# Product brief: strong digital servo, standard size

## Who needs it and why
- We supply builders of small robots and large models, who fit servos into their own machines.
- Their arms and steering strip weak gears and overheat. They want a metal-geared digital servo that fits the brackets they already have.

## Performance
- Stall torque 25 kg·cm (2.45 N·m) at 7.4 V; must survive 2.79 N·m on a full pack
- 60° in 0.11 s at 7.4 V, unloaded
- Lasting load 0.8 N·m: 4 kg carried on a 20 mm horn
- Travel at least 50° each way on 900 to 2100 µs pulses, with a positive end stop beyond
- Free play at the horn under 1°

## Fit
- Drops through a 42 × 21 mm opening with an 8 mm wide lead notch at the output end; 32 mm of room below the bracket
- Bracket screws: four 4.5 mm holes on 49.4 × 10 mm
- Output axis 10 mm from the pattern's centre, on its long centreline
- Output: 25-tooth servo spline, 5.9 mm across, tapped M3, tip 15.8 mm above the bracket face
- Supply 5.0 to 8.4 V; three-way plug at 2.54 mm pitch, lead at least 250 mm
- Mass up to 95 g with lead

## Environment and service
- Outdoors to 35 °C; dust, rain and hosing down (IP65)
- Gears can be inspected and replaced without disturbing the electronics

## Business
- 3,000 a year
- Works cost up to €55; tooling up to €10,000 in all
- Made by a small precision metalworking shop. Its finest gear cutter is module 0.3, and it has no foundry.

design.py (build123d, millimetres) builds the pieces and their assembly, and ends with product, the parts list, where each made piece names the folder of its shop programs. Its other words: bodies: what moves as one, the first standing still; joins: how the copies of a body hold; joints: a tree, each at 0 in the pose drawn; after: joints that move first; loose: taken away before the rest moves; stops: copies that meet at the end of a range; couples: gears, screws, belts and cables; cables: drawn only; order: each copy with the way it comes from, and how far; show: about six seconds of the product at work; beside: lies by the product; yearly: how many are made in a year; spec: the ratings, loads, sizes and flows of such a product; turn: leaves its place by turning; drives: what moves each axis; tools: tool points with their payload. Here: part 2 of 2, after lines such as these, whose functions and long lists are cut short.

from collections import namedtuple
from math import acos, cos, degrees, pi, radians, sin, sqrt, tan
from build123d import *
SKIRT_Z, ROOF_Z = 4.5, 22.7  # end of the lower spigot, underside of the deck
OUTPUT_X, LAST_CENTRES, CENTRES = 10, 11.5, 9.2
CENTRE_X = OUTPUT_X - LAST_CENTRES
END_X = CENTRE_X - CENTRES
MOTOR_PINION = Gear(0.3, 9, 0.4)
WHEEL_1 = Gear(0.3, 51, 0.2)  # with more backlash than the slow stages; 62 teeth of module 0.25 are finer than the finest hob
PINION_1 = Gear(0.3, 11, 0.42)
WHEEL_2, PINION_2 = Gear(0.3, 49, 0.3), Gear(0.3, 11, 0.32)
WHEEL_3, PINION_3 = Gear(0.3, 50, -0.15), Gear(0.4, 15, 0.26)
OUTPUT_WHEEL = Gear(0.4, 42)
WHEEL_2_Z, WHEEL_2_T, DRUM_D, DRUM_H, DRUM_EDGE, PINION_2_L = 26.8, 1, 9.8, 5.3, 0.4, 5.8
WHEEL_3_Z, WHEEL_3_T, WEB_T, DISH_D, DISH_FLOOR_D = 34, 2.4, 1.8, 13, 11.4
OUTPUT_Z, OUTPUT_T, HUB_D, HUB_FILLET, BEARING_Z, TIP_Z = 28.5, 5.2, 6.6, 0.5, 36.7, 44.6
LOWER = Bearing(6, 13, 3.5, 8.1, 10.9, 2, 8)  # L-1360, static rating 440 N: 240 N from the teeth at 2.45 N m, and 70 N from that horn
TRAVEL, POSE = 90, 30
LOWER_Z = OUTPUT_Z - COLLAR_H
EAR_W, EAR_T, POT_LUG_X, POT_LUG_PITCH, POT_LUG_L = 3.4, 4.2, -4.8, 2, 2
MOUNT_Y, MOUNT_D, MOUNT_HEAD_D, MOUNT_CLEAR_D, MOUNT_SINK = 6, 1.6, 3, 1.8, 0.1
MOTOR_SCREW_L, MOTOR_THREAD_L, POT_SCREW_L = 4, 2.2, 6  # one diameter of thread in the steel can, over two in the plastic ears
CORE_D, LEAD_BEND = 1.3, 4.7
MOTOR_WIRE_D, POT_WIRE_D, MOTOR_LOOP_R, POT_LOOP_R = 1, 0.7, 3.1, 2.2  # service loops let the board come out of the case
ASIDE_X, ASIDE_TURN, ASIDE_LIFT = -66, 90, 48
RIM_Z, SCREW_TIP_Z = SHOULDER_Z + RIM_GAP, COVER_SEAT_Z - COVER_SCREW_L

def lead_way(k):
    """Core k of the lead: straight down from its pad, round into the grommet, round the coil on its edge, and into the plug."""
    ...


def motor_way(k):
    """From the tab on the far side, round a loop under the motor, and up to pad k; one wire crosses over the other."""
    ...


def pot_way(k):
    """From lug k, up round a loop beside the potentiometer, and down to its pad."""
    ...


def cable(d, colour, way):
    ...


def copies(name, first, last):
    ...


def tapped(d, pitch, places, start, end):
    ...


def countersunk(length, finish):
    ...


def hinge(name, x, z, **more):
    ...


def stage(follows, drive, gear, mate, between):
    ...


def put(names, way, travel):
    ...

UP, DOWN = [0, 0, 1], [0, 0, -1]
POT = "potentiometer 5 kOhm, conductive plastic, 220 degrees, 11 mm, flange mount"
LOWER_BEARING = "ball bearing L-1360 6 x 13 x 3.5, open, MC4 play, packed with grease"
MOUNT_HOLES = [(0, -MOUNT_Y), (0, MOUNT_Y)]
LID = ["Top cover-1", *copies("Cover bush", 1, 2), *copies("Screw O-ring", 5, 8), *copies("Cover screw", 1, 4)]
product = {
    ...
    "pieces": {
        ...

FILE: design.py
        "Potentiometer": {"bought": POT, "material": "PBT-GF30", "finish": "black plastic", "grams": 1.2, "threads": tapped(MOUNT_D, 0.35, MOUNT_HOLES, 0, -EAR_T)},
        "Potentiometer shaft": {"bought": POT, "material": "brass", "finish": "brass", "grams": 0.8},
        "Lower bearing inner ring": {"bought": LOWER_BEARING, "material": "bearing steel 100Cr6", "finish": "steel", "grams": 0.9},
        "Lower bearing outer ring": {"bought": LOWER_BEARING, "material": "bearing steel 100Cr6", "finish": "steel", "grams": 1},
        "End pin": {"bought": "hardened dowel pin ISO 8734 1.5 x 10", "material": "hardened steel", "finish": "steel"},
        "Stop pin": {"bought": "slotted spring pin ISO 8752 2 x 4", "material": "spring steel", "finish": "steel"},
        "Shaft O-ring": {"bought": "ORING 5.8x1", "material": "rubber NBR", "finish": "black rubber"},
        "Screw O-ring": {"bought": "ORING 2x0.5", "material": "rubber NBR", "finish": "black rubber"},
        "Case seal": {"bought": "O-ring 34 x 0.6 NBR, cord within 0.05", "material": "rubber NBR", "finish": "black rubber"},
        "Motor screw": countersunk(MOTOR_SCREW_L, "zinc steel"),
        "Potentiometer screw": countersunk(POT_SCREW_L, "blackened steel"),
        "Base screw": {"bought": "ISO4762 M2x6", "material": "stainless steel 304", "finish": "steel"},
        "Cover screw": {"bought": "ISO4762 M2x12", "material": "stainless steel 304", "finish": "steel"},  # all case screws take threadlocker and 0.2 N m
        "Grommet": {"bought": "strain-relief grommet, moulded onto the flat three-core servo lead", "material": "rubber NBR", "finish": "black rubber"},
        "Plug": {"bought": "JR servo plug, 3 sockets at 2.54 mm, crimped to a 300 mm lead of 22 AWG", "material": "PA6", "finish": "black plastic", "grams": 0.6},
    },
    "bodies": {
        "case": ["Middle case-1"],
        "output": ["Output gear-1", "Stop pin-1", "Coupling-1", "Potentiometer shaft-1", "Lower bearing outer ring-1", "Output bush-1", "Shaft O-ring-1"],
        **{f"gear {k}": [f"Wheel {k}-1", f"Pinion {k}-1"] for k in (1, 2, 3)},
        "rotor": ["Motor rotor-1", "Motor pinion-1"],
        "cover": LID,
    },
    "joins": [
        ["Deck bush-1", "Middle case-1", "press"], ["Cover bush-1", "Top cover-1", "press"], ["Cover bush-2", "Top cover-1", "press"],
        ["Centre pin-1", "Deck bush-1", "press"], ["End pin-1", "Middle case-1", "press"], ["Motor pinion-1", "Motor rotor-1", "press"],
        *[[f"Pinion {k}-1", f"Wheel {k}-1", "press"] for k in (1, 2, 3)],
        ["Stop pin-1", "Output gear-1", "press"], ["Coupling-1", "Output gear-1", "press"], ["Lower bearing outer ring-1", "Output gear-1", "press"],
        ["Lower bearing inner ring-1", "Middle case-1", "rests"], ["Output bush-1", "Output gear-1", "rests"],  # slip fits against shoulders; the cover shuts them in
        ["Shaft O-ring-1", "Output gear-1", "press"], ["Case seal-2", "Middle case-1", "press"],  # both rings are only stretched on
        ["Foam pad-1", "Bottom cover-1", "glue"], ["Film-1", "Bottom cover-1", "glue"],  # both are self-adhesive
    ],
    "joints": [
        # The stop pin ends this range once the cover is on; pulses command 58 degrees each way from neutral.
        hinge("output", OUTPUT_X, LOWER_Z + LOWER.width / 2, range=[-TRAVEL - POSE, TRAVEL - POSE], after={"cover.slide": SCREW_TIP_Z, "cover.turn": -ASIDE_TURN}),
        hinge("gear 3", CENTRE_X, WHEEL_3_Z), hinge("gear 2", END_X, WHEEL_3_Z), hinge("gear 1", CENTRE_X, WHEEL_2_Z), hinge("rotor", END_X, ROOF_Z),
        {"name": "cover", "type": "turn-slide", "on": "case", "moves": "cover", "at": [ASIDE_X / 2, ASIDE_X / 2, 0], "axis": UP, "range": {"slide": [0, ASIDE_LIFT], "turn": [-ASIDE_TURN, 0]}, "loose": True, "after": {"cover.slide": ASIDE_LIFT}},
    ],
    "stops": [{"joint": "output", "at": end - POSE, "between": ["Stop pin-1", "Top cover-1"]} for end in (-TRAVEL, TRAVEL)],
    "couples": [
        stage("gear 3", "output", PINION_3, OUTPUT_WHEEL, ["Pinion 3-1", "Output gear-1"]),
        stage("gear 2", "gear 3", PINION_2, WHEEL_3, ["Pinion 2-1", "Wheel 3-1"]),
        stage("gear 1", "gear 2", PINION_1, WHEEL_2, ["Pinion 1-1", "Wheel 2-1"]),
        stage("rotor", "gear 1", MOTOR_PINION, WHEEL_1, ["Motor pinion-1", "Wheel 1-1"]),
    ],
    # From 7.2 V up, the limit of 5.2 A on the motor's mean current holds the stall torque at 2.7 N m.
    # Unloaded at 7.4 V, 29900 rpm / 321 = 60 degrees in 0.11 s. The lasting 0.8 N m takes 1.65 A and 3.5 W moving, 1.1 A and 1.6 W holding: a winding 70 K warm at most.
    "drives": [{"joint": "output", "by": ["Motor-1", "Motor rotor-1"], "rated": 0.8, "peak": 2.45, "speed": 545, "brake": False}],
    "tools": [{"on": "Output gear-1", "at": [OUTPUT_X, 0, TIP_Z], "payload_kg": 4}],  # carried 20 mm out, on the user's horn
    # Supply: 5.0 to 8.4 V from the receiver, 5.2 A at stall and peaks of 6.5 A in a reversal, by the lead's red and brown cores (22 AWG) to J1; cutting it stops the drive.
    # Motor: bridge Q1 to Q4 (13 A) on that rail, by two wires from J2. U1 switches each MOSFET by itself, with dead time, brakes between its 50 kHz pulses, and limits the current by shunt R2.
    # Low supply: U1 reads that rail through the divider R5, R6, eases off at 4.6 V, and keeps the low sides off wherever the gate driver U3 may be locked out.
    # 3.3 V, 10 mA: regulator U2, for controller U1 and the potentiometer (three wires from J3, the wiper to U1's converter).
    # Command: pulses of 900 to 2100 us, by the lead's orange core to U1. There is no holding brake, fan or stop button.
    # Fuse and cell protection belong to the user's supply; from the shunt's signal and its own temperature, U1 works out the winding's heat and eases off at 110 C
    "cables": [
        *[cable(CORE_D, colour, lead_way(k)) for k, colour in enumerate(("brown", "red", "orange"))],
        *[cable(MOTOR_WIRE_D, colour, motor_way(k)) for k, colour in enumerate(("black", "red"))],
        *[cable(POT_WIRE_D, colour, pot_way(k)) for k, colour in enumerate(("black", "white", "red"))],
    ],
    # Lubricant: 0.2 g of lithium grease with PTFE, NLGI 2, on both pins, in the bores of the gears and the output bush, on their end faces and on all teeth; silicone grease on every O-ring.
    "order": [
        {"put": ["Middle case-1"]},
        put("Deck bush-1", UP, 10),  # each bush's bore is sized again once it is in
        {"group": "first gear", "steps": [{"put": ["Wheel 1-1"]}, put("Pinion 1-1", UP, 5)]},  # each gear's bore is lapped to size after pressing, and greased
        put("@first gear", [0, -1, 0], 22),
        put("Centre pin-1", UP, 16),
        put("End pin-1", UP, 12),
        # Potentiometer, board, motor wires and lead come soldered together from the bench.
        put(["Potentiometer-1", "Potentiometer shaft-1"], DOWN, 32),
        put(copies("Potentiometer screw", 1, 2), UP, 12),
        {"group": "motor", "steps": [{"put": ["Motor-1", "Motor rotor-1"]}, put("Motor pinion-1", UP, 5)]},
        put("@motor", DOWN, 25),
        put(copies("Motor screw", 1, 2), UP, 20),
        put("Case seal-1", DOWN, 8),
        put("Board-1", DOWN, 10),  # the two motor wires are then soldered to the tabs, in the open, red to the marked one
        put("Grommet-1", DOWN, 8),  # bedded in silicone sealant
        {"group": "base", "steps": [{"put": ["Bottom cover-1"]}, put(["Film-1", "Foam pad-1"], UP, 8)]},
        put("@base", DOWN, 10),
        put(copies("Screw O-ring", 1, 4), DOWN, 5),
        put(copies("Base screw", 1, 4), DOWN, 10),
        {"group": "second gear", "steps": [{"put": ["Wheel 2-1"]}, put("Pinion 2-1", UP, 5)]},
        put("@second gear", UP, 14),
        {"group": "output gear", "steps": [{"put": ["Output gear-1"]}, put("Stop pin-1", UP, 15), put("Coupling-1", DOWN, 8),
                                           put(["Lower bearing inner ring-1", "Lower bearing outer ring-1"], DOWN, 8)]},  # pressed by its outer ring
        put("@output gear", UP, 12),  # with the potentiometer's flat turned toward the stop pin
        {"group": "third gear", "steps": [{"put": ["Pinion 3-1"]}, put("Wheel 3-1", UP, 5)]},
        put("@third gear", UP, 18),  # the train is then turned through, to spread the grease
        put("Output bush-1", UP, 10),
        put("Shaft O-ring-1", UP, 8),
        put("Case seal-2", UP, 24),
        {"group": "top cover", "steps": [{"put": ["Top cover-1"]}, put(copies("Cover bush", 1, 2), DOWN, 16), put(copies("Screw O-ring", 5, 8), UP, 8)]},
        put("@top cover", UP, 24),
        put(copies("Cover screw", 1, 4), UP, 20),  # their O-rings keep them in the cover until it is set on the case
        put("Plug-1", UP, 10),
    ],
    "show": [{"move": {"output": 28}, "seconds": 1}, {"move": {"output": -88}, "seconds": 2}, {"move": {"output": 28}, "seconds": 2}, {"move": {"output": 0}, "seconds": 1},
             {"move": {"cover.slide": ASIDE_LIFT}, "seconds": 0.4}, {"move": {"cover.turn": -ASIDE_TURN}, "seconds": 0.5}, {"move": {"cover.slide": SCREW_TIP_Z}, "seconds": 0.5}, {"move": {"output": -88}, "seconds": 1}],
    "beside": copies("Cover screw", 1, 4),
    "spec": {"grams": 80, "volts": 7.4, "mates": [["Output gear-1", "M3"]], "loads": [{"joint": "output", "newton_metres": 2.79}]},
}
